We are a household brand that sells cleaning goods online and through discount stores. We want a mini floor-dusting robot below our vacuum robots in price, made for us under contract.

1. A low, round robot that wanders over hard floors by itself and gathers hair and fluff in a cloth. It needs no suction and no bin.
2. 200,000 a year.
3. No more than US$7 ex works, packed, with its charging lead.
4. At most 260 mm across, 65 mm high and 400 g with the lead, to pass under low furniture and post cheaply.
5. It dusts a path at least 180 mm wide, at 0.15 m/s or more.
6. It runs for 1.5 hours on a charge.
7. It charges from any 5 V USB port at 0.5 A or less, through our stock lead: right-angle barrel plug 3.5 × 1.35 mm, barrel 9.5 mm long, grip 7.8 mm across. It can't run while plugged in, and a light shows that it is charging.
8. At a wall, a chair leg or a corner it gets away unaided within 2 seconds, and never pushes steadily with more than 5 N.
9. If it jams, the drive switches off within 1 second and stays off until the user restarts it.
10. It crosses floor joints 1.5 mm high.
11. It uses our non-woven dusting cloth, 1.5 mm thick, from the roll. The user changes it by hand, and the cloth carries no adhesive.
12. The user can replace the battery with a household screwdriver. A battery put in backwards does nothing.
13. One control on top starts and stops it. A foot resting on the middle (150 N) does no harm.
14. The accent colour on top changes between versions without new tooling.

The maker should be an ordinary small-appliance and toy firm: press shop, toolroom, moulding, electronics assembly, printing and packing in house, with outside suppliers for turned, cast, headed and coiled parts, textiles, motors and batteries.

---

**What the floor and the walls ask**

At the 400 g limit the robot weighs 3.9 N. If the cloth carries 0.6 N and the driving wheels take about 60% of the rest, they carry 2.0 N. At a tyre friction of 1 they push with 2.0 N at most, so plain bumpers moulded into the shell will do.

The energy is small: 0.35 A for 1.5 h is 0.53 Ah. The hard needs are getting away from a wall and the US$7.

**Choices that set the layout**

| Choice | Taken | Rejected | Why |
|---|---|---|---|
| Steering | One motor and a swivelling wheel turret | Two motors, bump switches and a processor | The second doubles motor and gearbox and adds sensing, against the price |
| Cloth | Ring on a sprung carrier | Cloth fixed under the base | A slightly thick or high cloth would lift the tyres; on springs, 1 mm changes its force by only 0.17 N |
| Reduction | 53:1 | 30:1 | See below |
| Cell | 14500, 0.8 Ah | 10440, about 0.35 Ah | The smaller one runs for 0.35/0.35 = 1 h |
| Accent | Die-cut film | Moulded inset | Film needs no mould |

The cloth ring is 210 mm outside and 178 mm inside. The middle stays free for turret, idlers and battery hatch. With skids and skirt round it, the robot is 230 mm across its bumpers.

**A turret that turns only when blocked**

The motor turns a vertical shaft 40 mm ahead of centre. A crown gear on its lower end drives a pinion on the wheel axle, 1:1. The axle sits in a 55 mm turret that is free to swivel on the same shaft. In the open, two tyres on a 30 mm track hold the turret straight. When the body is blocked, one tyre slips and the crown gear carries the turret round.

Scrubbing both tyres at 15 mm from the pivot takes at most 2.0 N × 15 mm = 30 mN m.

- Ratio: 40/10 × 43/13 × 48/12 = 52.9.
- Rated torque: 0.55 mN m × 52.9 × 0.65 = 19 mN m. At stall it is 2.6 × 52.9 × 0.65 = 89 mN m.
- For 30 mN m the motor gives 0.87 mN m, a third of its stall torque. At 30:1 it would give 1.54 mN m, or 59% of stall, and draw at least 0.59 × 1.1 = 0.65 A. That is over the 0.57 A jam cut-off, so a wall could stop the robot.
- Speed: 7,900/52.9 = 149 rpm, which on 26 mm wheels is 0.20 m/s.

The turret's hub is 8.4 mm long and runs on the 3 mm steel shaft. A nylon washer takes the weight and the crown gear keeps the turret from dropping. Every mesh pairs acetal with nylon, greased. The compound gears turn on 2 mm steel pins.

The motor lies on its flat beside the turret, not above it. Over the turret the gearcase starts at 30.2 mm, its lid's highest seat ends at 46.8 mm, and the button tops out at 55 mm.

**Pressing the cloth without stealing grip**

Three springs of 0.057 N/mm, compressed 2 mm, give 0.34 N. The carrier and cloth, about 28 g, add 0.27 N. That is 0.6 N on the floor. At the top of the 3.5 mm rise it becomes 3 × 0.057 × 5.5 + 0.27 = 1.2 N. With a cloth friction of 0.5 the drag is 0.3 N, and 0.6 N at worst. I estimate that a drag of 0.7 N would start to turn the turret in the open, so that margin is thin: it needs a test on real floors, and softer pad springs if the turret turns.

Twelve hook strips hold the bare cloth. Its edges lie behind sloping skids whose soles stand 0.6 mm off the floor, so that floor joints lift the carrier.

**Battery, button and a foot**

The cell lies behind a hatch with one screw. Guards stand 0.8 mm proud of the plus contact, so the flat end of a reversed cell can't reach it. The coil spring takes cells from 49 to 53 mm. An AA battery, up to 50.5 mm long, fits too, and charging one could make it leak or burst. So a voltage detector holds the charger off until the cell shows 2.3 V, while a resistor feeds it about 0.1 mA. An AA shows 1.8 V at most and is refused. An empty lithium cell whose protection has opened at 2.4 V takes that current through the protection's diode, shows about 2.4 + 0.4 = 2.8 V, and charges. Both are to be tested, with every common kind of AA and with emptied cells.

Two hollow props rise from the base through the board. They help to carry the board, stop the button after 2.5 mm, and end in ribs about 0.1 mm under the shell's roof. A foot's 150 N goes into those ribs, not the switch: 150/(2 × 7.3 mm²) = 10 MPa.

**Pieces and processes**

At 200,000 a year moulds pay for themselves, so the plastic pieces are shaped to leave a mould. Most walls have 1° of draft, most ribs and bosses 0.6°. The idlers' pin hooks are formed through windows in the roof above, and the charging notch is open downward; neither needs a slide.

| Pieces | Material | Process |
|---|---|---|
| Top shell, base, hatch, pad carrier, gearcase and lid, turret and cover | ABS | Injection moulding |
| Button | Opal PC | Injection moulding |
| Motor pinion, second gear, crown gear | Acetal | Injection moulding, ring gate so that they run true |
| First gear, output gear, axle pinion | PA6 | The same |
| Drive wheel, rocking wheel, two idlers | PP | Injection moulding |
| Two tyres | TPE | Moulded, stretched over a ridge on the rim |
| Crown shaft, axle | Steel C10C, nickel-plated | Cold headed, knurled |
| Two cell contacts | Steel DC01, nickel-plated | Stamped |
| Cell spring; three pad springs | Nickel-plated spring steel; stainless 304 | Coiled |
| Arc; dust pad | PET film; non-woven felt | Die cut |
| Switch board | FR4 | Etched, soldered |

Bought: size 130 motor and its capacitor, protected cell, latching switch, lamp, barrel socket, connectors, the board's charger, comparator, voltage detector and other small parts (not drawn), dowel pins, washer, hook tape, screws and lead.

**Wires and switching**

Three leads run from cell, socket and motor to the board, each with its own plug, and the cell's fits no other header. Slotted posts hold them clear of the turret. No wire runs to the turret or is fixed to the top shell.

The button switches a comparator, which turns on the motor's transistor. Above 0.57 A the comparator turns it off within half a second, until the button is switched off and on. The socket's break contact cuts the comparator's supply when a plug goes in. Charging draws 0.3 A, and a lamp shines through the button.

**Order of assembly and service**

1. Fit pins, motor, gears and crown shaft in the gearcase, and screw on the lid.
2. From below, add washer and turret, press on the crown gear with the shaft backed through the lid's open journal, then add axle and turret cover.
3. Snap the idlers into the base, hang the carrier from three screws with its springs above it, and screw in the drive.
4. Add contacts, socket, board, plugs and button.
5. Close the shell with four screws from below, through holes in the carrier.
6. Fit cell, hatch and cloth.

For service, peel off the cloth to reach the shell's screws. Two screws in the turret cover open the axle for clearing hair.

**Against the brief**

- Kind, and 200,000 a year: met; all the shaped pieces suit volume tooling.
- Maker: met; it moulds, stamps and assembles, and its suppliers head and coil.
- US$7: not shown until parts, moulding, packing and lead are costed. One motor, no processor, moulds without slides at the hooks and notch, and a film accent serve it.
- Size: met, 230 of 260 mm across and 55 of 65 mm high.
- Mass: met by estimate, 350 of 400 g with the lead; to be weighed.
- Path: met, 210 mm against 180 mm.
- Speed: met at 3.7 V, 0.20 m/s at rated load; to be tested with the cell down to 3.0 V, where about 0.15 m/s leaves no margin; if it is slower, it needs a faster motor.
- Run time: met, 0.8/0.35 = 2.3 h with a new cell, against 1.5 h.
- Charging: met at 0.3 A; the notch takes the 7.8 mm grip with 0.5 mm each side. Interlock and light are met.
- Getting away in 2 s: to be tested. A half turn of the turret should take about 0.5 s.
- Steady push: met, 2.0 N at a tyre friction of 1, against 5 N.
- Jam cut-off: set for half a second; to be tested. Missed if hair jams the axle: the turret then scrubs round at 30 mN m and about 0.4 A, under the cut-off. That needs a sensor in the base that stops the drive when the turret keeps spinning; the model has none.
- 1.5 mm joints: to be tested. From a standstill, lifting the idlers over takes 1.3 N × 5.3/8.5 = 0.8 N, more than the 0.7 N that turns the turret, so only a run-up can carry them. If they stick, they must be larger.
- Cloth change: met, by hand and without adhesive.
- Battery: met, one screw, and guards against reversal.
- One control: met. Foot load: to be tested; the ribs have margin, but the base and wheels also carry it.
- Accent colour: met, by a film of another colour.

Besides the missed cut-off with a jammed axle, one thing I don't accept: nothing senses stairs, so it will drive off them and could hit someone below. Safety at stairs is missed. Before release it needs floor sensors in the base that stop the robot before it can tip over the edge, at some cost against the US$7. The model doesn't have them. Still to be worked out are their number and places, since the robot drives both ways and the pad carrier hides the floor from 84.5 mm outward. The idlers stand 74 mm from the centre, which leaves about 10 mm, or 0.05 s at 0.20 m/s, to see the edge and stop. How the sensors read dark floors, and what they cost, is open too.

The trade-offs I accept:
- The turret's gap of about 1 mm has no seal and lets some hair in.
- With all play taken up, the motor mesh has a contact ratio of only 1.1.
- A dead jam puts 89/6 = 15 N on the last mesh until the cut-off acts; this one stays open: its teeth need a stress sum and a life test, and a wider mesh if they fail.

design.py (build123d, millimetres) builds the pieces and their assembly, and ends with product, the parts list, where each made piece names the folder of its shop programs. Its other words: bodies: what moves as one, the first standing still; joins: how the copies of a body hold; joints: a tree, each at 0 in the pose drawn; holds_by: the pair that keeps a setting, or hand, or load; lifted: off the floor for this move; stops: copies that meet at the end of a range; couples: gears, screws, belts and cables; rolls: how it runs on the floor; springs: their two ends; cables: drawn only; order: each copy with the way it comes from, and how far; show: about six seconds of the product at work; along: threaded on before the wire is fixed; beside: lies by the product; yearly: how many are made in a year; spec: the ratings, loads, sizes and flows of such a product; turn: leaves its place by turning; drives: what moves each axis; tools: tool points with their payload. Part 1 of 2:

FILE: design.py
"""Mini floor-dusting robot: a moulded shell over one motor, a 53:1 gearbox, a bump-and-go wheel turret and a sprung dust pad."""

import math
from functools import cache

from build123d import *


UP = (Align.CENTER, Align.CENTER, Align.MIN)
DOWN = (Align.CENTER, Align.CENTER, Align.MAX)
DRAFT = 1  # walls
RIB_DRAFT = 0.6  # ribs, bosses and bores
WALL = 1.4  # base, gearcase and turret
PLAY = 0.2  # running fit of moulded pieces
JOURNAL_PLAY = 0.1  # greased bores that run on steel pins and shafts
LEAD_IN = 0.3

# Top shell. Ring, field and panel are steps of one shallow dome; a lift is a height above the field.
SHELL_WALL = 1.6
DOME_Z, DOME_R = 51.4, 1100
FIELD_R, RING_LIFT = 94, -0.8
RIM_IN, RIM_OUT, RIM_Z, RIM_ROUND = 101.3, 113, 49, 9.5
SKIRT_R, SKIRT_Z = 114, 12
NOTCH_INNER, NOTCH_OUTER, NOTCH_ROUND = 12.4, 10, 4  # half widths, and the rounding of the rim's ends
PANEL_LONG = 70
PANEL_STEPS, STEP_EDGE = [(27.8, 0.9), (25.8, 1.8)], 0.65  # half width, lift
BEZEL_R, BEZEL_FOOT, BEZEL_Z = 18.5, 52.6, 54
BUTTON_R, BUTTON_Z, BUTTON_SAG, BUTTON_GAP = 11.5, 55, 0.6, 0.5
SLEEVE_Z, BUTTON_FLANGE_Z, BUTTON_FOOT = 50, 49.2, 48  # the button's guide, and the two faces of its flange
BUMPER_FOOT, BUMPER_TOP, BUMPER_Z, BUMPER_OUT, BUMPER_ROUND = 40.8, 27.5, 33, 1, 12
TICK_ANGLE, TICK_W, TICK_Z, TICK_OUT = 5, 1.2, 41, 0.7
BUMP_FIRST, BUMP_PITCH, BUMP_W, BUMP_Z, BUMP_OUT = 3, 4, 3.4, 19.5, 0.8
ARC_IN, ARC_OUT, ARC_T, ARC_Z = 83.5, 90, 0.25, 47.55
ARC_END = [(83, -9.6), (90, -4.6)]  # the line on which the arc ends, beside the outer flute
FLUTE_END_R = 92.8
FLUTES = [  # one half, from the back outward: the four crests that bound three flutes, and their depth
    ([(0, -68.2), (0, -71), (0, -73.9), (0, -77.4)], 0.7),
    ([(18, -64.6), (19, -67.1), (20.2, -69.6), (21.5, -72.8)], 0.7),
    ([(34, -52.6), (36.2, -54.8), (38.4, -56.8), (41, -60.8)], 0.8),
    ([(45, -35), (49, -35.5), (53, -39.2), (58, -44)], 1.1),
    ([(51, -15), (56.5, -15.5), (63.5, -21), (70, -27)], 1.5),
    ([(53.8, 6), (61.3, 4), (70.5, -4), (77.5, -14.5)], 2),
    ([(55, 28), (65.2, 24), (76.5, 10), (83.5, -7.7)], 2.5),
    ([(57.7, 50), (72, 40.5), (83, 20.5), (90, -3.2)], 2.9),
    ([(65, 67.5), (81.5, 51.5), (92, 26.5), (97, 0.5)], 3),
    ([(80, 84), (94, 60), (104, 32), (106, 4)], 3),
]

# Self-tapping screws 2.6 x 8 and their bosses
SCREW_D, SCREW_L, HEAD_D, HEAD_H = 2.6, 8, 4.9, 2.2
BOSS_D, PILOT_D, CLEAR_D, WELL_D = 5.5, 2.2, 2.9, 5.8
SHELL_SCREW_R, SHELL_SCREW_ANGLES, SHELL_BOSS_Z, SHELL_SOCKET = 97.6, (55, 125, 240, 300), 36, 1.5  # the shell fits one way round
FLANGED_D, FLANGED_T = 8, 0.7  # the washer head of the carrier's screws

# Base
BASE_Z, BASE_R = 7, 109
FLOOR_Z = BASE_Z + WALL
FLANGE_R, FLANGE_Z = 113.4, SKIRT_Z - WALL
LIP_R, LIP_Z = 111.5, 15.5
RIB_T, RIB_H = 1, 3.5
CLIPS = [(-38, -24, 90), (38, -24, 90), (0, -64, 0)]  # wire clips: x, y, angle
CLIP_Z, CLIP_SLOT, CLIP_DEEP = 22, 1.2, 5.6  # the slot pinches the wires
PROP_X, PROP_D, PROP_SHOULDER_D, PROP_RIB = 15, 7.4, 10.8, (4, 2)  # two props carry the board, stop the button and take a foot's weight off the dome

# Turret and axle. The turret's long hub turns on the steel crown shaft, between a thrust washer and the crown gear
TURRET_Y, TURRET_D, TURRET_GAP = 40, 55, 1
TURRET_Z, TURRET_TOP = 3.5, 29.2  # the ceiling clears the stretched tyres by 1.3 under load
TURRET_FOOT = TURRET_Z + WALL
TURRET_WELL_Z = 16
TURRET_HUB_D, TURRET_HUB_TOP = 6.6, TURRET_TOP + 0.5
TURRET_SCREW_Y, TURRET_BOSS_Z = 18.5, 17
BEARING_X, BEARING_T, BEARING_Z = 10.5, 1.7, 11.3
WHEEL_D, TYRE_W, TYRE_ROUND, TRACK = 26, 5, 0.6, 30
WHEEL_RIM_D, RIDGE_H, RIDGE_W, TYRE_STRETCH = 21.8, 0.5, 1.6, 0.6  # a ridge round the rim keeps the tyre on
HUB_D, WHEEL_HUB_X = 6.2, (11.6, 18.9)
WHEEL_STOP_X = WHEEL_HUB_X[1] + 1.2  # the stops stand clear of the gate marks on the hubs
AXLE_Z, AXLE_HALF, AXLE_SQUARE = WHEEL_D / 2, 18.6, 2.1
SHAFT_D, KNURL_GRIP = 3, 0.08  # knurls are drawn plain, though their crests stand 0.15 over the diameter
SHAFT_Z, SHAFT_END_D = (15.2, 44.5), 2.5  # the knurl of the thin end passes through the journals
WASHER_D, WASHER_BORE, WASHER_T = 7, 3.2, 0.5  # nylon washer M3

# Gears, all greased. Spur gears: module, teeth, shift. Crown teeth: radius, width at the tip, width at the root
# With all play taken up, the contact ratio is 1.1 at the motor and 1.3 in the spur stages.
MOTOR_PINION, MOTOR_PINION_TIP, MOTOR_PINION_L = (0.5, 10, 0.3), 3.1, 5
FIRST_TEETH, FIRST_CROWN, FIRST_REACH = 40, [(9.7, 0.45, 1.08), (11.1, 0.28, 1.5)], (2.15, 3.25)
FIRST_PINION, SECOND_WHEEL = (0.5, 13, 0.3), (0.5, 43, -0.3)
SECOND_PINION, OUTPUT_WHEEL = (0.5, 12, 0.3), (0.5, 48, -0.3)
AXLE_PINION, AXLE_PINION_X = (0.6, 20, 0), (5, 8, 9.4)
CROWN_TEETH, CROWN, CROWN_REACH = 20, [(5.8, 0.3, 1.2), (6.1, 0.5, 1.45), (7, 0.2, 1.75)], (5.6, 6.85)
BACKLASH, PRESSURE_ANGLE, CROWN_DISC = 0.1, 20, 1.25
SECOND_X = OUTPUT_WHEEL[0] * (OUTPUT_WHEEL[1] + SECOND_PINION[1]) / 2
FIRST_X = SECOND_X + SECOND_WHEEL[0] * (SECOND_WHEEL[1] + FIRST_PINION[1]) / 2
SECOND_Z, SECOND_T, OUTPUT_Z, OUTPUT_T, GEAR_TOP = 35.4, 2, 38.2, 2.5, 41
FLOAT_UP, FLOAT_DOWN = 0.05, 0.15  # end play; the crown teeth push their wheels up against the lid
GEAR_HUB_D = 4.4
GEAR_GATE_D, OUTPUT_GATE_D, GATE_RELIEF = 3, 4.4, (0.3, 0.6)  # the gate marks on the hubs run in reliefs of the lid: wider by, and deep
PIN_D, PIN_L, PIN_Z = 2, 14, 31.2  # dowel pins ISO 2338
PIN_GRIP, PIN_SEAT = 0.08, PIN_D + 0.05  # crush ribs in the case grip the gear pins, and the lid's seats steady their tops
CROWN_BACK = AXLE_Z + CROWN_REACH[1] + CROWN_DISC
TURRET_HUB_Z = CROWN_BACK + PLAY

# Motor, size 130
MOTOR_D, MOTOR_FLATS, MOTOR_L, MOTOR_CAP = 20.1, 15.1, 25, 5
MOTOR_BOSS_D, MOTOR_BOSS_H, MOTOR_SHAFT_D, MOTOR_SHAFT_L = 6.1, 1.6, 2, 9
MOTOR_TAB_X, MOTOR_TAB = 6.6, (0.4, 2, 3)
MOTOR_X, MOTOR_Z = FIRST_X + 16.5, 30.2

# Gearcase, about the crown shaft
CASE_Z, CASE_TOP = TURRET_HUB_TOP + WASHER_T, GEAR_TOP + FLOAT_UP
JOURNAL_TOP = SHAFT_Z[1] + 1.6
CASE_HALF, CASE_WALL, CASE_END = 15, 1.7, MOTOR_X + MOTOR_L + 2
PIT_X, PIT_Z = FIRST_X + 4, MOTOR_Z - MOTOR_FLATS / 2
CRADLE_X = (MOTOR_X + 5, MOTOR_X + 16)
TERMINAL_SLOT, TERMINAL_SLOT_Z = 17, MOTOR_Z - 3.6
CASE_SCREWS = [(-17, 0), (44, 17), (44, -17)]
CASE_FEET = [(-34.5, 0), (60, 20), (60, -20)]
EAR_W, EAR_H = 12, 7
GEAR_FOOT = MOTOR_Z + FIRST_REACH[1]

# Idlers. Each pin bears in two open saddles; two hooks, moulded through windows in the housing's roof, keep it there
IDLER_D, IDLER_W, IDLER_TRACK, IDLER_Y, IDLER_PIN_L = 20, 5.5, 110, -50, 20
IDLER_HUB_L = IDLER_W + 0.6  # it leaves room between the saddles for its gate mark
IDLER_Z, IDLER_ROOF = IDLER_D / 2, IDLER_D + 1.2
IDLER_BOX = (IDLER_PIN_L + 0.8, IDLER_D + 3)
SADDLE_X, SADDLE_T, SADDLE_W = 4.2, 1.4, 6.4
HOOK_X, HOOK_W, HOOK_T, HOOK_BARB, HOOK_WINDOW = 7.6, 2.8, 1.2, 0.7, 1.8

# Cell 14500 with its protection, pocket, hatch and contacts
CELL_D, CELL_L, CELL_POLE_D, CELL_POLE_H = 14.2, 52.5, 5.6, 1.4
POCKET_X, POCKET_Y, CELL_Z = -56, 9.5, BASE_Z + 9
CONTACT_T, CONTACT_R, CONTACT_W, CONTACT_Z = 0.3, 0.6, 14.6, FLOOR_Z + 0.5
DIMPLE_D, DIMPLE_H = 5, 0.7  # it meets the cell's pole at one end, and centres the spring at the other
CELL_SPRING = {"wire": 0.6, "outer": 8, "active_coils": 4, "free_length": 13.5, "fitted_length": 7}  # 2.4 N on a cell of 49 mm, 5.5 N on one of 53
CONTACT_Y = (CELL_L + CELL_SPRING["fitted_length"] + DIMPLE_H) / 2 + CONTACT_T
CELL_Y = POCKET_Y + CONTACT_Y - CONTACT_T - DIMPLE_H - CELL_L / 2
BACKING_X, BACKING_T, CONTACT_SLOT = 3, 1, CONTACT_T + 0.05  # each plate stands between two ribs behind it and two guards in front
GUARD_X, GUARD_T = 4.7, 1.5  # the guards stand 0.8 proud of the dimple, so that a reversed cell makes no contact
POCKET_W, POCKET_L, POCKET_Z = 15.4, 2 * (CONTACT_Y + BACKING_T), CELL_Z + 7.6
SCOOP_D, SCOOP_AT = 18, (-POCKET_W / 2, CELL_Y - POCKET_Y)  # room for a fingertip beside the cell
HATCH_W, HATCH_FRONT, HATCH_BACK, HATCH_SCREW = 20, 39.5, -43.5, -38.2
TONGUE_W, TONGUE_OVER, HATCH_WELL_H = 8, 2, 2.6
NAIL_NOTCH, NAIL_AT = (5.4, 9), (-HATCH_W / 2 - 0.9, HATCH_SCREW + 1)  # it reaches behind the hatch's edge
TAG_W, TAG_Z, TAG_HOLE, TAG_FOLD_Z = 3, POCKET_Z + 6.4, 1.5, POCKET_Z + WALL

# Switch board, its 8.5 mm latching switch, its lamp and its sockets
BOARD_Z, BOARD_T, BOARD_W, BOARD_Y = 28.4, 1.6, 46, (-30, 9)
BOARD_TOP = BOARD_Z + BOARD_T
BOARD_SCREWS, PROPS, PROP_HOLE = [(-19, -11), (19, -11)], [(-PROP_X, 0), (PROP_X, 0)], 8.2
SWITCH_W, SWITCH_H, SWITCH_OUT, STEM_W, SWITCH_TRAVEL = 8.5, 8.5, 14, 3.3, 2.5
SWITCH_PINS, SWITCH_HOLE = [(x, y) for y in (-2.5, 2.5) for x in (-2.5, 0, 2.5)], 0.9
STEM_TOP, STEM_GRIP = BOARD_TOP + SWITCH_OUT, 2.2
LAMP_Y, LAMP_D, LAMP_H, LAMP_SPACER = -7, 3, 5.2, (4, 14)  # it stands inside the button, 4 under its translucent cap
LAMP_PINS = [(-1.27, LAMP_Y), (1.27, LAMP_Y)]
WIRE_D = 1.3  # 26 AWG
PH = {"pitch": 2, "hole": 0.75, "ends": 3.9, "deep": 4.5, "high": 6, "plug": 8, "offset": 0.55}  # JST PH
XH = {"pitch": 2.5, "hole": 1, "ends": 4.9, "deep": 5.75, "high": 7, "plug": 9.8, "offset": 0.53}  # JST XH: the cell's plug enters no other socket
SOCKETS = {"cell": (-13, 2, XH), "jack": (0, 3, PH), "motor": (13, 2, PH)}  # x, pins, series
SOCKET_Y, PLUG_GRIP = -24, 0.04

# Charging jack for a 3.5 x 1.35 barrel plug, on its back behind a notch in the foot of the rear bumper
JACK_Y, JACK_Z, JACK_W, JACK_H, JACK_L, JACK_AXIS = -112.8, SKIRT_Z, 6.4, 6.5, 11.5, 3.6
JACK_TAGS = [(0, 5.8), (0, 10.8), (3.05, 8.3)]  # sleeve, centre pin, break contact: across, and behind the front
JACK_TAG, JACK_MOUTH, JACK_DEEP = (1.6, 0.3, 3), 3.9, 8.5
JACK_TOP, JACK_PLAY = JACK_Z + JACK_H, 0.1
JACK_NOTCH = [(4.4, 1), (8.8, -1.25)]  # the slot for the barrel and the recess for the grip: width, and where each begins

# Dust pad: a plain ring of cloth on the hook strips of a carrier that floats under the base
# Their weight and three springs press it on the floor with 0.6 N, a fifth of the robot's weight; 1 mm of rise or fall changes that by 0.17 N.
PAD_IN, PAD_OUT, PAD_T, CARRIER_T = 89, 105, 1.5, 1.2
PAD_R = (PAD_IN + PAD_OUT) / 2
SKID_W, SKID_Z, SKID_TOP = 4.5, 0.6, 3.5  # the cloth's edges lie behind two sloping skids, which lift the carrier over floor joints
PATCH_COUNT, PATCH, PATCH_T, PATCH_SUNK = 12, (14, 20), 0.9, 0.4  # the backing lies in a recess, and the hooks sink into the cloth
GUIDE_ANGLES, GUIDE_HOLE, ACCESS_D = (90, 215, 325), 6.3, 7
PAD_SPRING = {"wire": 0.4, "outer": 8, "active_coils": 9, "free_length": 13, "fitted_length": 11}
CARRIER_TOP = PAD_T + CARRIER_T
TOWER_Z = CARRIER_TOP + PAD_SPRING["fitted_length"]
PAD_DROP, PAD_RISE = 1.5, BASE_Z - SKID_TOP
GUIDE_TOP = TOWER_Z + WALL + PAD_DROP

USB_SHELL, USB_BODY, USB_TAIL = (12, 12, 4.5), (18, 26, 8), (9, 6.5, 5.5)
USB_AT, USB_TURN = (107, -76), 28
BARREL_D, BARREL_L, GRIP_D, GRIP_L, ELBOW_L = 3.5, 9.5, 7.8, 11, 14
BARREL_AT = (84, -102)
CORD_D, TIE_AT = 1.5, (110, -127.5)


def polar(radius, angle):
    return radius * math.cos(math.radians(angle)), radius * math.sin(math.radians(angle))


def lean(height, draft=RIB_DRAFT):
    """How far a drafted face moves over that height."""
    return abs(height) * math.tan(math.radians(draft))


def turned(*profile):
    """The solid that an outline of (radius, z) sweeps round the z axis."""
    return Solid.revolve(Face(Wire.make_polygon([(r, 0, z) for r, z in profile])), 360, Axis.Z)


def post(d, start, end, draft=RIB_DRAFT):
    """A round post or bore, d across at z = start, that widens by its draft toward z = end."""
    return turned((0, start), (d / 2, start), (d / 2 + lean(end - start, draft), end), (0, end))


def bore(d, start, end, draft=0):
    """A hole with a lead-in at its mouth, z = start."""
    way = math.copysign(LEAD_IN, end - start)
    return turned((0, start), (d / 2 + LEAD_IN, start), (d / 2, start + way), (d / 2 - lean(end - start, draft), end), (0, end))


def pilot(start, end):
    """The cored hole that a self-tapping screw cuts its thread in."""
    return bore(PILOT_D, start, end, RIB_DRAFT)


def block(wide, long, root, tip, draft=RIB_DRAFT, at=(0, 0)):
    """A rib or pocket, wide x long at z = root, that narrows by its draft toward z = tip."""
    ends = [(root, 0), (tip, 2 * lean(tip - root, draft))]
    return Solid.make_loft([Wire.make_rect(wide - less, long - less, Plane.XY.offset(z)).translate(at) for z, less in ends], ruled=True)


# ---------------------------------------------------------------- shell, arc and button


def dome(r, lift=0):
    return DOME_Z + lift - DOME_R + math.sqrt(DOME_R**2 - r**2)


def dome_arc(r0, r1, lift):
    return ThreePointArc(*[(r, dome(r, lift)) for r in (r0, (r0 + r1) / 2, r1)])


def skirt(z):
    """The skirt's outer radius at that height."""
    return SKIRT_R + (RIM_OUT - SKIRT_R) * (z - SKIRT_Z) / (RIM_Z - RIM_ROUND - SKIRT_Z)


def under_dome(lift):
    with BuildPart() as cap:
        with BuildSketch(Plane.XZ):
            with BuildLine():
                dome_arc(0, 130, lift)
                Polyline((130, dome(130, lift)), (130, 30), (0, 30), (0, dome(0, lift)))
            make_face()
        revolve(axis=Axis.Z)
    return cap.part


def shell_body(inset, step_r):
    """Field, ring, rim and skirt: the outside, or with inset the room within."""
    ring, rim_top, round_r = RING_LIFT - inset, RIM_Z - inset, RIM_OUT - RIM_ROUND
    rim_in, step_w = RIM_IN + 0.7 * inset, STEP_EDGE + inset
    with BuildPart() as body:
        with BuildSketch(Plane.XZ) as outline:
            with BuildLine():
                dome_arc(0, step_r - step_w, -inset)
                Line((step_r - step_w, dome(step_r - step_w, -inset)), (step_r, dome(step_r, ring)))
                dome_arc(step_r, rim_in, ring)
                Polyline((rim_in, dome(rim_in, ring)), (rim_in + 0.6, rim_top), (round_r, rim_top))
                RadiusArc((round_r, rim_top), (RIM_OUT - inset, RIM_Z - RIM_ROUND), RIM_ROUND - inset)
                Polyline((RIM_OUT - inset, RIM_Z - RIM_ROUND), (SKIRT_R - inset, SKIRT_Z), (0, SKIRT_Z), (0, dome(0, -inset)))
            make_face()
            fillet([v for v in outline.vertices() if abs(v.X - rim_in - 0.6) < 0.01], 0.5 if inset else 1.2)
        revolve(axis=Axis.Z)
    return body.part


def notches(inset):
    """What is taken out of the rim at front and back, where the ring runs out to the edge."""
    with BuildPart() as gap:
        with BuildSketch(Plane.XY.offset(RIM_Z + 1)):
            with BuildLine():
                inner, outer, flare = NOTCH_INNER + inset, NOTCH_OUTER + inset, NOTCH_INNER + NOTCH_ROUND + inset
                corner = FilletPolyline((outer - 0.6, SKIRT_R), (inner, RIM_IN + 0.7 + inset), (flare + 6, RIM_IN - 3.3 + inset), radius=NOTCH_ROUND - inset)
                Polyline(corner @ 1, (flare + 6, FIELD_R + 1), (0, FIELD_R + 1), (0, SKIRT_R), corner @ 0)
            make_face()
            mirror(about=Plane.YZ)
            mirror(about=Plane.XZ)
        extrude(amount=-8, taper=5)
        add(under_dome(RING_LIFT - inset), mode=Mode.SUBTRACT)
    return gap.part


def panel_step(half, lift):
    with BuildPart() as step:
        with BuildSketch(Plane.XY.offset(dome(RIM_IN, lift) - 3)):
            with Locations((0, PANEL_LONG / 2)):
                SlotCenterToCenter(PANEL_LONG, 2 * half + 0.2, rotation=90)
        extrude(amount=9, taper=DRAFT)
        with Locations((0, 0, dome(0, lift) - DOME_R)):
            Sphere(DOME_R, rotation=(0, 90, 0), mode=Mode.INTERSECT)
        chamfer(step.faces().filter_by(GeomType.SPHERE).edges(), STEP_EDGE)
    return step.part


def flutes(inset):
    """Three hollow flutes, or with inset the swells that they make inside."""
    rows = [([(-x, y) for x, y in crests], depth) for crests, depth in FLUTES[:0:-1]] + FLUTES
    end_r = FLUTE_END_R + inset
    limit = turned((0, 40), (end_r - 1.6, 40), (end_r + 1.2, 54), (0, 54))
    for k in range(3):
        sections = []
        for crests, depth in rows:
            a, b = (Vector(*p, dome(math.hypot(*p), 0.15 - inset)) for p in crests[k:k + 2])
            bottom, spread = (a + b) / 2 - Vector(0, 0, depth), (b - a).normalized() * 0.4 * inset
            a, b = a - spread, b + spread
            sections.append(Wire([Edge.make_three_point_arc(a, bottom, b), Edge.make_line(b, a)]))
        yield Solid.make_loft(sections) & limit


def bumper_pad(inset, out):
    """A trapezoid that stands out from the skirt at +x: the bumper, or with inset the hollow behind it."""
    foot, half, top = BUMPER_FOOT - inset, BUMPER_TOP - inset, BUMPER_Z - inset
    r0, r1 = SKIRT_R - inset, skirt(top) - inset
    with BuildPart() as pad:
        with BuildSketch(Plane.YZ.offset(RIM_IN)) as outline:
            Polygon((-foot, SKIRT_Z), (foot, SKIRT_Z), (half, top), (-half, top), align=None)
            fillet(outline.vertices().group_by(Axis.Y)[-1], BUMPER_ROUND)
        extrude(amount=20)
        add(turned((r0 - 0.8, SKIRT_Z), (r0 + out, SKIRT_Z), (r1 + out, top - 1), (r1 + 0.2, top - 0.2), (r1 - 0.8, top - 0.2)), mode=Mode.INTERSECT)
    return pad.part


def bumper():
    """A raised trapezoid on the skirt, with two ticks above it."""
    with BuildPart() as pad:
        add(bumper_pad(0, BUMPER_OUT))
        for angle in (-TICK_ANGLE, TICK_ANGLE):
            add(skirt_rib(TICK_W, BUMPER_Z - 2, TICK_Z, TICK_OUT).rotate(Axis.Z, angle))
    return pad.part


def skirt_rib(wide, foot, top, out):
    """A small upright rib on the skirt at +x, with a sloping top."""
    sections = []
    for z, stands, less in ((foot, out, 0), (top - 1, out, 0.3), (top, -0.3, 0.35 * wide)):
        back, front, half = skirt(z) - 0.8, skirt(z) + stands, (wide - less) / 2
        sections.append(Wire.make_polygon([(back, -half - 0.3, z), (front, -half, z), (front, half, z), (back, half + 0.3, z)]))
    return Solid.make_loft(sections, ruled=True)


def skirt_bump():
    """A low round rib at the skirt's foot, at +x, with an arched top."""
    sections = []
    for z, part in ((SKIRT_Z, 1), (BUMP_Z - 1.5, 0.94), (BUMP_Z - 0.5, 0.7), (BUMP_Z, 0.25)):
        back, half = skirt(z) - 0.3, part * (BUMP_W / 2 + 0.2)
        a, crest, b = (back, -half, z), (back + part * (BUMP_OUT + 0.3), 0, z), (back, half, z)
        sections.append(Wire([Edge.make_three_point_arc(a, crest, b), Edge.make_line(b, a)]))
    return Solid.make_loft(sections, ruled=True)


def jack_notch():
    """The skirt's two arched steps in front of the jack, open downward."""
    axis = JACK_TOP - JACK_AXIS
    with BuildPart() as notch:
        for wide, start in JACK_NOTCH:
            with BuildSketch(Plane.XZ.offset(-JACK_Y - start)):
                with Locations((0, axis)):
                    Circle(wide / 2)
                Polygon((-wide / 2 - 0.2, JACK_Z - 2), (wide / 2 + 0.2, JACK_Z - 2), (wide / 2, axis), (-wide / 2, axis), align=None)
            extrude(amount=6 + start, dir=(0, -1, 0))
    return notch.part


def arc_outline(more):
    (x0, y0), (x1, y1) = ARC_END
    with BuildSketch() as outline:
        Circle(ARC_OUT + more)
        Circle(ARC_IN - more, mode=Mode.SUBTRACT)
        ends = [(x0 - (x1 - x0), y0 - (y1 - y0) + more), (x1 + (x1 - x0), y1 + (y1 - y0) + more), (RIM_OUT, -RIM_OUT)]
        Polygon(*ends[::-1], *[(-x, y) for x, y in ends], align=None, mode=Mode.INTERSECT)
        fillet(outline.vertices(), 0.5)
    return outline.sketch


def shell_room():
    with BuildPart() as room:
        add(shell_body(SHELL_WALL, ARC_IN - 1))
        half, lift = PANEL_STEPS[-1]
        add(panel_step(half - SHELL_WALL, lift - SHELL_WALL - 0.3))
        add(notches(SHELL_WALL), mode=Mode.SUBTRACT)
        for swell in flutes(SHELL_WALL):
            add(swell, mode=Mode.SUBTRACT)
    return room.part


@cache
def make_top_shell():
    hole = BUTTON_R + BUTTON_GAP
    with BuildPart() as shell:
        add(shell_body(0, FIELD_R))
        add(notches(0), mode=Mode.SUBTRACT)
        for half, lift in PANEL_STEPS:
            add(panel_step(half, lift))
        with PolarLocations(0, 4):
            add(bumper())
        clear = math.degrees(math.asin(BUMPER_FOOT / SKIRT_R))
        add([skirt_bump().rotate(Axis.Z, a) for a in range(BUMP_FIRST, 360, BUMP_PITCH) if clear < a % 90 < 90 - clear])
        extrude(arc_outline(PLAY).moved(Pos(0, 0, ARC_Z)), 2, mode=Mode.SUBTRACT)
        for flute in flutes(0):
            add(flute, mode=Mode.SUBTRACT)
        add(shell_room(), mode=Mode.SUBTRACT)
        with PolarLocations(0, 4):  # the bumpers are hollow behind
            add(bumper_pad(SHELL_WALL, BUMPER_OUT - PLAY), mode=Mode.SUBTRACT)

        # bezel, and the button's guide under it
        add(turned((0, BEZEL_FOOT), (BEZEL_R - 0.3, BEZEL_FOOT), (BEZEL_R + 1, BEZEL_Z), (0, BEZEL_Z)), mode=Mode.SUBTRACT)
        add(turned((0, SLEEVE_Z), (hole + 1.4, SLEEVE_Z), (hole + 1.6, BEZEL_FOOT), (BEZEL_R - 0.6, BEZEL_FOOT), (hole + 0.5, BEZEL_Z), (0, BEZEL_Z)))
        add(bore(2 * hole + 0.1, SLEEVE_Z, BEZEL_Z, DRAFT), mode=Mode.SUBTRACT)

        # screw bosses
        ceiling = dome(SHELL_SCREW_R, RING_LIFT - SHELL_WALL)
        with Locations(*[polar(SHELL_SCREW_R, a) for a in SHELL_SCREW_ANGLES]):
            add(post(BOSS_D, SHELL_BOSS_Z, ceiling + 0.6))
            add(pilot(SHELL_BOSS_Z, ceiling), mode=Mode.SUBTRACT)

        # the jack's notch, and the rib that holds the jack down
        add(jack_notch(), mode=Mode.SUBTRACT)
        foot, top, back = JACK_TOP + JACK_PLAY, dome(RIM_IN, RING_LIFT) - 1.2, JACK_Y + 4
        with BuildPart(mode=Mode.PRIVATE) as rib:
            with BuildSketch(Plane.YZ):
                Polygon((back, foot), (back + 0.6, top - 0.6), (-RIM_OUT + 1.9, top - 0.9), (-RIM_OUT + 0.6, RIM_Z - RIM_ROUND), (0.6 - skirt(foot), foot), align=None)
            extrude(amount=2, both=True)
            add(block(1.5, 2 * RIM_Z, top, foot, at=(0, JACK_Y)), mode=Mode.INTERSECT)
        add(rib.part)
    return shell.part


def make_arc():
    with BuildPart() as arc:
        extrude(arc_outline(0), ARC_T)
    return arc.part


def make_button():
    wall, flange_z, tube_z = 1.4, BUTTON_FLANGE_Z, STEM_TOP - STEM_GRIP
    edge_z, foot = BUTTON_Z - BUTTON_SAG, BUTTON_FOOT
    with BuildPart() as button:
        with BuildSketch(Plane.XZ) as outline:
            with BuildLine():
                TangentArc((0, BUTTON_Z), (BUTTON_R - 0.1, edge_z), tangent=(1, 0))
                Polyline((BUTTON_R - 0.1, edge_z), (BUTTON_R, flange_z), (BUTTON_R + 1.8, flange_z), (BUTTON_R + 1.85, foot), (BUTTON_R - wall, foot),
                         (BUTTON_R - wall - 0.1, edge_z - 1.3), (0, BUTTON_Z - 1.7), (0, BUTTON_Z))
            make_face()
            fillet(outline.vertices().sort_by(Axis.Y)[-2], 0.6)
        revolve(axis=Axis.Z)
        # a tube whose square socket grips the switch's stem by crush ribs
        add(post(6.6, tube_z, BUTTON_Z - 1.2))
        with BuildSketch(Plane.XY.offset(tube_z)):
            Rectangle(STEM_W + PLAY, STEM_W + PLAY)
            with PolarLocations((STEM_W - KNURL_GRIP) / 2, 4):
                Rectangle(0.5, 0.8, align=(Align.MIN, Align.CENTER), mode=Mode.SUBTRACT)
        extrude(amount=STEM_GRIP, mode=Mode.SUBTRACT)
        add(block(STEM_W + 0.6, STEM_W + 0.6, tube_z, tube_z + 0.4, 45), mode=Mode.SUBTRACT)
        add(post(2.6, BUTTON_Z - 1.7, STEM_TOP), mode=Mode.SUBTRACT)
    return button.part


# ---------------------------------------------------------------- base, hatch, contacts, pad and its carrier


def base_body(inset):
    """The base's dish: its outside, or with inset the room within."""
    if inset:
        return turned((0, FLOOR_Z), (BASE_R - 0.8, FLOOR_Z), (LIP_R - WALL, SKIRT_Z - 0.4), (LIP_R - WALL + 0.1, LIP_Z), (0, LIP_Z))
    return turned((0, BASE_Z), (BASE_R, BASE_Z), (LIP_R - 0.4, FLANGE_Z), (FLANGE_R, FLANGE_Z), (FLANGE_R - 0.1, SKIRT_Z), (LIP_R, SKIRT_Z),
                  (LIP_R - 0.1, LIP_Z - 0.6), (LIP_R - 0.5, LIP_Z), (0, LIP_Z))


def jack_room():
    """The jack's place, which breaks through the base's lip."""
    return block(JACK_W + 2 * JACK_PLAY + 0.1, JACK_L + 2 * JACK_PLAY + 2, JACK_TOP, JACK_Z, 0.5, at=(0, JACK_Y + JACK_L / 2 - 1))


def tongue_window():
    return block(TONGUE_W + 1.2, 8.6, FLOOR_Z + 2 * WALL, FLOOR_Z, at=(0, HATCH_FRONT - 1.2))


def tag_window(end):
    return block(TAG_W + 1.4, 1.6, POCKET_Z, POCKET_Z + WALL, at=(0, end * (CONTACT_Y - 0.8)))


def saddle():
    """A rib that hangs from the idler's housing, with a slot for the pin that is open downward."""
    half = PIN_SEAT / 2
    with BuildPart() as rib:
        add(block(SADDLE_T + 0.15, SADDLE_W, IDLER_ROOF + 0.5, BASE_Z))
        with BuildSketch(Plane.YZ):
            with Locations((0, IDLER_Z - half + PIN_D / 2)):
                Circle(half)
            mouth = [(half + 0.6, BASE_Z), (half + 0.03, BASE_Z + 1), (half, IDLER_Z - half + PIN_D / 2)]
            Polygon(*mouth, *[(-y, z) for y, z in mouth[::-1]], align=None)
        extrude(amount=SADDLE_T, both=True, mode=Mode.SUBTRACT)
    return rib.part


def hook():
    """An arm that hangs beside the pin, with a barb under it."""
    face, barb, top = -PIN_D / 2 - 0.1, IDLER_Z - PIN_D / 2, IDLER_ROOF + 0.5
    with BuildPart() as arm:
        with BuildSketch(Plane.YZ):
            Polygon((face - HOOK_T, BASE_Z), (face - 0.1, BASE_Z), (HOOK_BARB - PIN_D / 2, barb - 0.4), (HOOK_BARB - PIN_D / 2, barb), (face, barb),
                    (face - lean(top - barb), top), (face - HOOK_T - lean(top - BASE_Z, 1.5), top), align=None)
        extrude(amount=HOOK_W, both=True)
        add(block(HOOK_W + 0.15, SADDLE_W, top, BASE_Z), mode=Mode.INTERSECT)
    return arm.part


def hook_window():
    """The way of the steel that comes down through the roof and forms the barb."""
    barb, top = IDLER_Z - PIN_D / 2, IDLER_ROOF + WALL + 1
    more = 2 * lean(top - barb)
    return block(HOOK_W + 0.4 + more, HOOK_WINDOW + more, top, barb, at=(0, (HOOK_WINDOW - PIN_D) / 2 - 0.1))


def idler_places():
    return [(side * IDLER_TRACK / 2, IDLER_Y) for side in (-1, 1)]


def hook_places():
    return [(x + side * HOOK_X, y) for x, y in idler_places() for side in (-1, 1)]


def hatch_outline(more):
    with BuildSketch() as outline:
        with Locations((0, (HATCH_FRONT + HATCH_BACK) / 2)):
            RectangleRounded(HATCH_W + 2 * more, HATCH_FRONT - HATCH_BACK + 3 * more, 2 + more)
        with Locations(SCOOP_AT):
            Circle((SCOOP_D + HATCH_W - POCKET_W) / 2 + more)
    return outline.sketch


def hollow_post(d, hollow_d, top, deep, under=BASE_Z):
    """A post on a floor whose underside is at z = under, and what is cored out of it from below up to deep under its top."""
    return post(d, top, under + 1), post(hollow_d, top - deep, under)


def guides():
    return [polar(PAD_R, a) for a in GUIDE_ANGLES]


def pillars():
    """Where the drive and the board stand: x, y, top."""
    return [(x, y + TURRET_Y, CASE_Z) for x, y in CASE_FEET] + [(x, y, BOARD_Z) for x, y in BOARD_SCREWS]


@cache
def make_base():
    ledge = FLOOR_Z + WALL
    with BuildPart() as base:
        add(base_body(0))
        add(base_body(WALL), mode=Mode.SUBTRACT)

        # floor ribs
        with BuildPart(mode=Mode.PRIVATE) as ribs:
            for y in (TURRET_Y, 0, IDLER_Y):
                add(block(2 * SKIRT_R, RIB_T + 0.1, FLOOR_Z - 0.5, FLOOR_Z + RIB_H, at=(0, y)))
            add(block(RIB_T + 0.1, SKIRT_R - IDLER_Y, FLOOR_Z - 0.5, FLOOR_Z + RIB_H, at=(0, (SKIRT_R + IDLER_Y) / 2)))
            add(base_body(0).translate((0, 0, 0.7)), mode=Mode.INTERSECT)
        add(ribs.part)

        # well of the turret
        with Locations((0, TURRET_Y)):
            add(post(TURRET_D + 2 * TURRET_GAP + 2 * WALL, TURRET_WELL_Z, BASE_Z))
            add(post(TURRET_D + 2 * TURRET_GAP, TURRET_WELL_Z, BASE_Z), mode=Mode.SUBTRACT)

        # screw wells for the shell, and pillars for the drive and the board
        with Locations(*[polar(SHELL_SCREW_R, a) for a in SHELL_SCREW_ANGLES]):
            mouth = SHELL_BOSS_Z + SHELL_SOCKET  # each well ends in a socket that centres the shell's boss
            solid, hollow = hollow_post(WELL_D + 2.8, WELL_D, mouth, SHELL_SOCKET + WALL)
            add(solid)
            add([hollow, post(CLEAR_D, SHELL_BOSS_Z - WALL, SHELL_BOSS_Z), bore(BOSS_D + 2 * PLAY, mouth, SHELL_BOSS_Z)], mode=Mode.SUBTRACT)
        for x, y, top in pillars():
            with Locations((x, y)):
                solid, hollow = hollow_post(BOSS_D, 2.9, top, SCREW_L)
                add(solid)
                add([hollow, pilot(top, top - SCREW_L)], mode=Mode.SUBTRACT)

        add(block(8, 1.7, FLOOR_Z - 0.5, BOARD_Z, at=(0, BOARD_Y[0] + 1.5)))  # rest under the board's sockets

        # props: a shoulder under the board, a top that stops the button's flange, and a rib up to the bezel
        stop, rib_x = BUTTON_FOOT - SWITCH_TRAVEL, PROP_X + (PROP_D - PROP_RIB[0]) / 2 - 0.5
        with Locations(*PROPS):
            solid, hollow = hollow_post(PROP_SHOULDER_D, PROP_SHOULDER_D - 2 * WALL, BOARD_Z, WALL)
            add([solid, post(PROP_D, stop, BOARD_Z)])
            add([hollow, post(PROP_D - 2 * WALL, stop - WALL, BOARD_Z - WALL)], mode=Mode.SUBTRACT)
        for side in (-1, 1):
            add(block(*PROP_RIB, stop, dome(rib_x + PROP_RIB[0] / 2, PANEL_STEPS[-1][1] - SHELL_WALL - 0.4), at=(side * rib_x, 0)))

        # towers for the springs and guides of the pad's carrier
        with Locations(*guides()):
            well = PAD_SPRING["outer"] + 0.8
            solid, hollow = hollow_post(well + 2 * WALL, well, TOWER_Z + WALL, WALL)
            add(solid)
            add([hollow, bore(GUIDE_HOLE, TOWER_Z, TOWER_Z + WALL)], mode=Mode.SUBTRACT)

        # idler housings
        with Locations(*idler_places()):
            add(block(IDLER_BOX[0] + 2 * WALL, IDLER_BOX[1] + 2 * WALL, BASE_Z, IDLER_ROOF + WALL))
            add(block(*IDLER_BOX, BASE_Z, IDLER_ROOF), mode=Mode.SUBTRACT)
            with Locations((-SADDLE_X, 0), (SADDLE_X, 0)):
                add(saddle())
        with Locations(*hook_places()):
            add(hook_window(), mode=Mode.SUBTRACT)
            add(hook())

        # pocket of the cell with its finger scoop, seat of the hatch with its nail notch, slots of the contacts
        at_cell = Pos(POCKET_X, POCKET_Y)
        extrude(hatch_outline(WALL + PLAY).moved(at_cell * Pos(0, 0, BASE_Z)), ledge - BASE_Z)
        with Locations(at_cell):
            add(block(POCKET_W + 2 * WALL, POCKET_L + 2 * WALL, FLOOR_Z, POCKET_Z + WALL))
            add(block(NAIL_NOTCH[0] + 2 * WALL, NAIL_NOTCH[1] + 2 * WALL, BASE_Z, ledge + WALL, at=NAIL_AT))
            with Locations(SCOOP_AT):
                add(post(SCOOP_D + 2 * WALL - 0.3, POCKET_Z + WALL, FLOOR_Z))
                add(post(SCOOP_D - 0.3, POCKET_Z, FLOOR_Z), mode=Mode.SUBTRACT)
            with Locations((0, HATCH_SCREW)):
                seat = FLOOR_Z + HATCH_WELL_H
                add([post(WELL_D + 6.2, seat + WALL, FLOOR_Z), post(BOSS_D, seat + SCREW_L, seat)])
                add([post(WELL_D + 3.2, seat, BASE_Z, 6), pilot(seat, seat + SCREW_L)], mode=Mode.SUBTRACT)
            add([block(POCKET_W, POCKET_L, FLOOR_Z, POCKET_Z), block(*NAIL_NOTCH, BASE_Z, ledge, at=NAIL_AT), tongue_window()], mode=Mode.SUBTRACT)
            for end in (-1, 1):
                add(tag_window(end), mode=Mode.SUBTRACT)
                for side in (-1, 1):
                    add(block(1.2, 2 * BACKING_T, POCKET_Z + 0.5, CONTACT_Z + 1, 0.5, at=(side * BACKING_X, end * POCKET_L / 2)))
                    add(block(3.6, GUARD_T, POCKET_Z + 0.5, CONTACT_Z + 1, 0.5, at=(side * (GUARD_X + 1.8), end * (CONTACT_Y - CONTACT_SLOT - GUARD_T / 2))))
        extrude(hatch_outline(PLAY).moved(at_cell * Pos(0, 0, BASE_Z)), WALL, mode=Mode.SUBTRACT)

        # cradle of the jack: two sides and a back, and a rib under it
        with BuildPart(mode=Mode.PRIVATE) as cradle:
            middle = (0, JACK_Y + JACK_L / 2 - 1)
            add(block(JACK_W + 2 * JACK_PLAY + 2 * WALL, JACK_L + 2 * JACK_PLAY + 2 * WALL + 2, FLOOR_Z - 0.5, LIP_Z, at=middle))
            add(block(JACK_W - 0.2, JACK_L + 1.8, LIP_Z, FLOOR_Z - 0.5, at=middle), mode=Mode.SUBTRACT)
            add(block(JACK_W + 1, RIB_T + 0.2, FLOOR_Z - 0.5, JACK_Z, at=(0, JACK_Y + JACK_L - 3)))
            add(base_body(0).translate((0, 0.7, 0.3)), mode=Mode.INTERSECT)
        add(cradle.part)
        add(jack_room(), mode=Mode.SUBTRACT)

        # wire clips
        for x, y, angle in CLIPS:
            with Locations(Location((x, y, 0), angle)):
                add(block(6, 1.6, FLOOR_Z - 0.5, CLIP_Z))
                add(block(CLIP_SLOT + 0.1, 4, CLIP_Z, CLIP_Z - CLIP_DEEP), mode=Mode.SUBTRACT)
    return base.part


def make_hatch():
    seat = FLOOR_Z + HATCH_WELL_H
    with BuildPart() as hatch:
        extrude(hatch_outline(0).moved(Pos(0, 0, BASE_Z)), WALL)
        with BuildSketch(Plane.YZ):  # the tongue, which hooks over the floor
            tip, top = HATCH_FRONT + PLAY + TONGUE_OVER, FLOOR_Z + PLAY + 1.3
            Polygon((HATCH_FRONT - 2, FLOOR_Z - 0.5), (HATCH_FRONT, FLOOR_Z - 0.5), (HATCH_FRONT, FLOOR_Z + PLAY), (tip, FLOOR_Z + PLAY),
                    (tip - 0.3, top), (HATCH_FRONT - 1.7, top), align=None)
        extrude(amount=TONGUE_W / 2, both=True)
        with Locations((0, HATCH_SCREW)):  # the well that sinks the screw's head
            add(post(WELL_D + 2.4, seat, FLOOR_Z - 0.5, 6))
            add([post(WELL_D - 0.2, seat - WALL, BASE_Z, 3), post(CLEAR_D, seat - WALL, seat)], mode=Mode.SUBTRACT)
        with Locations((0, SCOOP_AT[1] - CELL_L / 4), (0, SCOOP_AT[1] + CELL_L / 4)):  # saddles under the cell
            add(block(POCKET_W - 3, 1.1, FLOOR_Z - 0.5, FLOOR_Z + 2.4))
        with Locations(Location((0, 0, CELL_Z), (90, 0, 0))):
            Cylinder(CELL_D / 2 + 0.05, CELL_L, mode=Mode.SUBTRACT)
    return hatch.part


def contact_plate():
    """The plate with its solder tag."""
    with BuildSketch() as plate:
        with Locations((0, CONTACT_Z)):
            Rectangle(CONTACT_W, POCKET_Z - CONTACT_Z, align=(Align.CENTER, Align.MIN))
            Rectangle(TAG_W, TAG_Z - CONTACT_Z, align=(Align.CENTER, Align.MIN))
        fillet(plate.vertices(), 0.4)
        with Locations((0, TAG_Z - 2)):
            Circle(TAG_HOLE / 2, mode=Mode.SUBTRACT)
    return plate.sketch


def make_contact_blank():
    """The contact as it goes in. The plate's back lies on y = 0, and the dimple stands out toward -y."""
    with BuildPart() as contact:
        extrude(Plane.XZ * contact_plate(), CONTACT_T, dir=(0, -1, 0))
        for back, mode in ((CONTACT_T, Mode.ADD), (0, Mode.SUBTRACT)):
            with Locations(Location((0, -back, CELL_Z), (90, 0, 0))):
                Cone(DIMPLE_D / 2 + DIMPLE_H, DIMPLE_D / 2, DIMPLE_H, align=UP, mode=mode)
    return contact.part


def make_contact():
    """Once it is in its slots, its tag is folded over the pocket's end wall, which keeps it from dropping out."""
    blank, hinge = make_contact_blank(), Axis((0, CONTACT_R, TAG_FOLD_Z), (-1, 0, 0))
    fold = math.pi / 2 * (CONTACT_R + CONTACT_T / 2)
    tip = blank.split(Plane.XY.offset(TAG_FOLD_Z + fold))
    with BuildPart() as contact:
        add(blank.split(Plane.XY.offset(TAG_FOLD_Z), Keep.BOTTOM))
        revolve(contact.faces().sort_by(Axis.Z)[-1], hinge, 90)
        add(tip.translate((0, 0, -fold)).rotate(hinge, 90))
    return contact.part


def make_spring(spring):
    with BuildPart() as coil:
        Cylinder(spring["outer"] / 2, spring["fitted_length"], align=UP)
        Hole(spring["outer"] / 2 - spring["wire"])
    return coil.part


def skid(edge, way):
    """The carrier's section beside one edge of the cloth, from its sole round to its top; way is 1 outward and -1 inward."""
    outline = [(PLAY, PAD_T), (PLAY + 0.05, SKID_Z), (0.8, SKID_Z), (SKID_W, CARRIER_TOP), (SKID_W - 0.05, SKID_TOP), (SKID_W - 0.8, SKID_TOP), (1.8, CARRIER_TOP)]
    return [(edge + way * r, z) for r, z in outline]


def patch_places():
    """The evenly spaced hook strips, at the floors of their recesses."""
    return [Rot(0, 0, 360 * (k + 0.5) / PATCH_COUNT) * Pos(PAD_R, 0, PAD_T + PATCH_SUNK) for k in range(PATCH_COUNT)]


@cache
def make_pad_carrier():
    with BuildPart() as carrier:
        add(turned(*skid(PAD_OUT, 1), *skid(PAD_IN, -1)[::-1]))
        with Locations(*patch_places()):
            Box(PATCH[0] + 2 * PLAY, PATCH[1] + 2 * PLAY, PATCH_SUNK, align=DOWN, mode=Mode.SUBTRACT)
        with Locations(*guides()):
            solid, hollow = hollow_post(BOSS_D, 3.2, GUIDE_TOP, SCREW_L + 0.6, PAD_T)
            add(solid)
            add([hollow, pilot(GUIDE_TOP, GUIDE_TOP - SCREW_L - 0.6)], mode=Mode.SUBTRACT)
        with Locations(*[polar(SHELL_SCREW_R, a) for a in SHELL_SCREW_ANGLES]):  # ways for the shell's screws
            add(post(ACCESS_D, CARRIER_TOP, PAD_T), mode=Mode.SUBTRACT)
    return carrier.part


def make_dust_pad():
    """Either side may face the floor."""
    with BuildPart() as pad:
        Cylinder(PAD_OUT, PAD_T, align=UP)
        Hole(PAD_IN)
    return pad.part


def make_patch():
    with BuildPart() as patch:
        Box(*PATCH, PATCH_T, align=DOWN)
    return patch.part

# ---------------------------------------------------------------- gears and shafts


def spur(gear, tip=None):
    """The outline of an involute gear with a tooth on +x."""
    module, teeth, shift = gear
    angle = math.radians(PRESSURE_ANGLE)
    base, root = module * teeth / 2 * math.cos(angle), module * (teeth / 2 - 1.25 + shift)
    tip, start = tip or module * (teeth / 2 + 1 + shift), max(base, root)

    def half(r):
        roll = math.acos(min(base / r, 1))
        thick = math.pi / 2 + 2 * shift * math.tan(angle) - BACKLASH / 2 / module
        return math.degrees(thick / teeth + math.tan(angle) - angle - math.tan(roll) + roll)

    edges, radii = [], (start, start + 0.4 * (tip - start), tip)
    for k in range(teeth):
        a, pitch = 360 * k / teeth, 360 / teeth
        rise, fall = [polar(r, a - half(r)) for r in radii], [polar(r, a + half(r)) for r in radii[::-1]]
        edges += [Edge.make_three_point_arc(*rise), Edge.make_line(rise[-1], fall[0]), Edge.make_three_point_arc(*fall)]
        floor = [polar(root, a + half(start) + 0.5), polar(root, a + pitch - half(start) - 0.5)] if start > root else []
        gap = [fall[-1], *floor, polar(start, a + pitch - half(start))]
        edges += [Edge.make_line(p, q) for p, q in zip(gap, gap[1:])]
    return Face(Wire(edges))


def spur_gear(gear, z0, z1, turn=0, tip=None):
    return Solid.extrude(spur(gear, tip).moved(Location((0, 0, z0), turn)), (0, 0, z1 - z0))


def crown_wheel(teeth, sections, axis_z, reach):
    """A disc with teeth that point down at a pinion whose axis lies at axis_z."""
    tip_z, root_z = axis_z + reach[0], axis_z + reach[1]
    outlines = [Wire.make_polygon([(r, -tip / 2, tip_z), (r, tip / 2, tip_z), (r, root / 2, root_z), (r, -root / 2, root_z)]) for r, tip, root in sections]
    with BuildPart() as wheel:
        add(post(2 * sections[-1][0] + 0.3, root_z + CROWN_DISC, root_z, DRAFT))
        with PolarLocations(0, teeth):
            add(Solid.make_loft(outlines, ruled=True))
    return wheel.part


def make_motor_pinion():
    with BuildPart() as pinion:
        add(spur_gear(MOTOR_PINION, 0, MOTOR_PINION_L, tip=MOTOR_PINION_TIP))
        add(bore(MOTOR_SHAFT_D - KNURL_GRIP, 0, MOTOR_PINION_L), mode=Mode.SUBTRACT)
    return pinion.part


def make_first_gear():
    teeth_top = SECOND_Z + SECOND_T + 0.5
    with BuildPart() as gear:
        add(crown_wheel(FIRST_TEETH, FIRST_CROWN, MOTOR_Z, FIRST_REACH))
        add(spur_gear(FIRST_PINION, GEAR_FOOT + CROWN_DISC, teeth_top))
        add(post(GEAR_HUB_D, GEAR_TOP, teeth_top))
        add(bore(PIN_D + JOURNAL_PLAY, GEAR_FOOT, GEAR_TOP), mode=Mode.SUBTRACT)
    return gear.part


def make_second_gear():
    with BuildPart() as gear:
        add(spur_gear(SECOND_WHEEL, SECOND_Z, SECOND_Z + SECOND_T))
        add(spur_gear(SECOND_PINION, SECOND_Z + SECOND_T, GEAR_TOP, turn=180 / SECOND_PINION[1]))
        add(post(GEAR_HUB_D, GEAR_FOOT, SECOND_Z))
        add(bore(PIN_D + JOURNAL_PLAY, GEAR_FOOT, GEAR_TOP), mode=Mode.SUBTRACT)
    return gear.part


def make_output_gear():
    top, rim = OUTPUT_Z + OUTPUT_T, OUTPUT_WHEEL[0] * OUTPUT_WHEEL[1] / 2 - 2.2
    with BuildPart() as gear:
        add(spur_gear(OUTPUT_WHEEL, OUTPUT_Z, top))
        add(turned((0, top), (rim, top), (rim - 0.2, top - 1), (0, top - 1)), mode=Mode.SUBTRACT)
        add([post(HUB_D, SECOND_Z, OUTPUT_Z), post(HUB_D, GEAR_TOP, OUTPUT_Z)])
        add(bore(SHAFT_D - KNURL_GRIP, SECOND_Z, GEAR_TOP), mode=Mode.SUBTRACT)
    return gear.part


def make_crown_gear():
    """Pressed on up to the shaft's shoulder, it also keeps the turret from dropping off."""
    with BuildPart() as gear:
        add(crown_wheel(CROWN_TEETH, CROWN, AXLE_Z, CROWN_REACH))
        add(post(HUB_D, SHAFT_Z[0], CROWN_BACK - CROWN_DISC))
        add(bore(SHAFT_END_D - KNURL_GRIP, CROWN_BACK, SHAFT_Z[0]), mode=Mode.SUBTRACT)
    return gear.part


# The axle's pieces are built along z, from the axle's middle outward.


def make_axle_pinion():
    start, teeth_end, hub_end = AXLE_PINION_X
    with BuildPart() as pinion:
        add(spur_gear(AXLE_PINION, start, teeth_end, turn=180 / AXLE_PINION[1]))
        add(post(HUB_D, hub_end, teeth_end))
        add(turned((HUB_D / 2 - 0.3, start), (HUB_D / 2 + 1, start), (HUB_D / 2 + 0.9, start + 1.2), (HUB_D / 2 - 0.2, start + 1.2)), mode=Mode.SUBTRACT)
        add(bore(SHAFT_D - KNURL_GRIP, start, hub_end), mode=Mode.SUBTRACT)
    return pinion.part


def shaft_profile(z0, z1):
    r = SHAFT_D / 2
    return [(0, z0), (r - LEAD_IN, z0), (r, z0 + LEAD_IN), (r, z1 - LEAD_IN), (r - LEAD_IN, z1), (0, z1)]


def crown_shaft_profile():
    (foot, top), r, end = SHAFT_Z, SHAFT_D / 2, SHAFT_END_D / 2
    return [(0, foot), (end - LEAD_IN, foot), (end, foot + LEAD_IN), (end, CROWN_BACK - r + end), (r, CROWN_BACK), (r, top - LEAD_IN), (r - LEAD_IN, top), (0, top)]


def make_crown_shaft():
    with BuildPart() as shaft:
        add(turned(*crown_shaft_profile()))
    return shaft.part


def make_axle():
    with BuildPart() as axle:
        add(turned(*shaft_profile(-AXLE_HALF, AXLE_HALF)))
        with BuildSketch(Plane.XY.offset(-WHEEL_HUB_X[0])):  # the square end for the rocking wheel
            Circle(SHAFT_D)
            Rectangle(AXLE_SQUARE, AXLE_SQUARE, mode=Mode.SUBTRACT)
        extrude(amount=-AXLE_HALF, mode=Mode.SUBTRACT)
    return axle.part


def wheel_blank():
    middle, half, rim, hub = TRACK / 2, TYRE_W / 2, WHEEL_RIM_D / 2, HUB_D / 2
    side = [(rim + RIDGE_H, RIDGE_W / 2 - RIDGE_H), (rim, RIDGE_W / 2), (rim, half - LEAD_IN), (rim - LEAD_IN, half), (rim - 1.4, half), (rim - 1.5, 0.7), (hub + 0.1, 0.7)]
    return turned((0, WHEEL_HUB_X[0]), (hub, WHEEL_HUB_X[0]), *[(r, middle - z) for r, z in side[::-1]], *[(r, middle + z) for r, z in side],
                  (hub, WHEEL_HUB_X[1]), (0, WHEEL_HUB_X[1]))


def make_drive_wheel():
    with BuildPart() as wheel:
        add(wheel_blank())
        add(bore(SHAFT_D - KNURL_GRIP, *WHEEL_HUB_X), mode=Mode.SUBTRACT)
    return wheel.part


def make_rocking_wheel():
    """Its square bore is loose on the axle, so that it is driven but can rock."""
    with BuildPart() as wheel:
        add(wheel_blank())
        add(block(AXLE_SQUARE + 0.35, AXLE_SQUARE + 0.35, *WHEEL_HUB_X), mode=Mode.SUBTRACT)
    return wheel.part


def make_tyre():
    with BuildPart() as tyre:
        with BuildSketch(Plane.XZ) as section:
            with Locations(((WHEEL_RIM_D - TYRE_STRETCH) / 2, TRACK / 2)):
                Rectangle((WHEEL_D - WHEEL_RIM_D + TYRE_STRETCH) / 2, TYRE_W, align=(Align.MIN, Align.CENTER))
                Trapezoid(RIDGE_W, RIDGE_H, 45, rotation=-90, align=(Align.CENTER, Align.MIN), mode=Mode.SUBTRACT)
            fillet(section.vertices().group_by(Axis.X)[-1], TYRE_ROUND)
        revolve(axis=Axis.Z)
    return tyre.part


def make_idler():
    r, half, hub = IDLER_D / 2, IDLER_W / 2, IDLER_HUB_L / 2
    side = [(r - 0.12, half - 0.5), (r - 0.6, half), (r - 1.5, half), (r - 1.6, 0.7), (GEAR_HUB_D / 2 + 0.4, 0.7), (GEAR_HUB_D / 2 + 0.3, hub), (0, hub)]
    with BuildPart() as idler:
        add(turned(*[(x, -z) for x, z in side[::-1]], (r, 0), *side))
        add(bore(PIN_D + PLAY, -hub, hub), mode=Mode.SUBTRACT)
    return idler.part


# ---------------------------------------------------------------- gearcase and turret, about the crown shaft


def case_outline(inset, z):
    """Round about the output gear, square behind the motor."""
    with BuildSketch(Plane.XY.offset(z)) as outline:
        with Locations((inset - CASE_HALF, 0)):
            Rectangle(CASE_END + CASE_HALF - 2 * inset, 2 * (CASE_HALF - inset), align=(Align.MIN, Align.CENTER))
        fillet(outline.vertices().group_by(Axis.X)[-1], 3 - inset)
        fillet(outline.vertices().group_by(Axis.X)[0], CASE_HALF - inset - 0.5)
    return outline.sketch


def pit_outline(inset, z):
    with BuildSketch(Plane.XY.offset(z)) as outline:
        with Locations((PIT_X + inset, 0)):
            RectangleRounded(CASE_END - PIT_X - 2 * inset, 2 * (CASE_HALF - inset), 3 - inset, align=(Align.MIN, Align.CENTER))
    return outline.sketch


def terminal_slot():
    return block(5, TERMINAL_SLOT + 0.3, CASE_TOP + 1, TERMINAL_SLOT_Z, at=(CASE_END, 0))
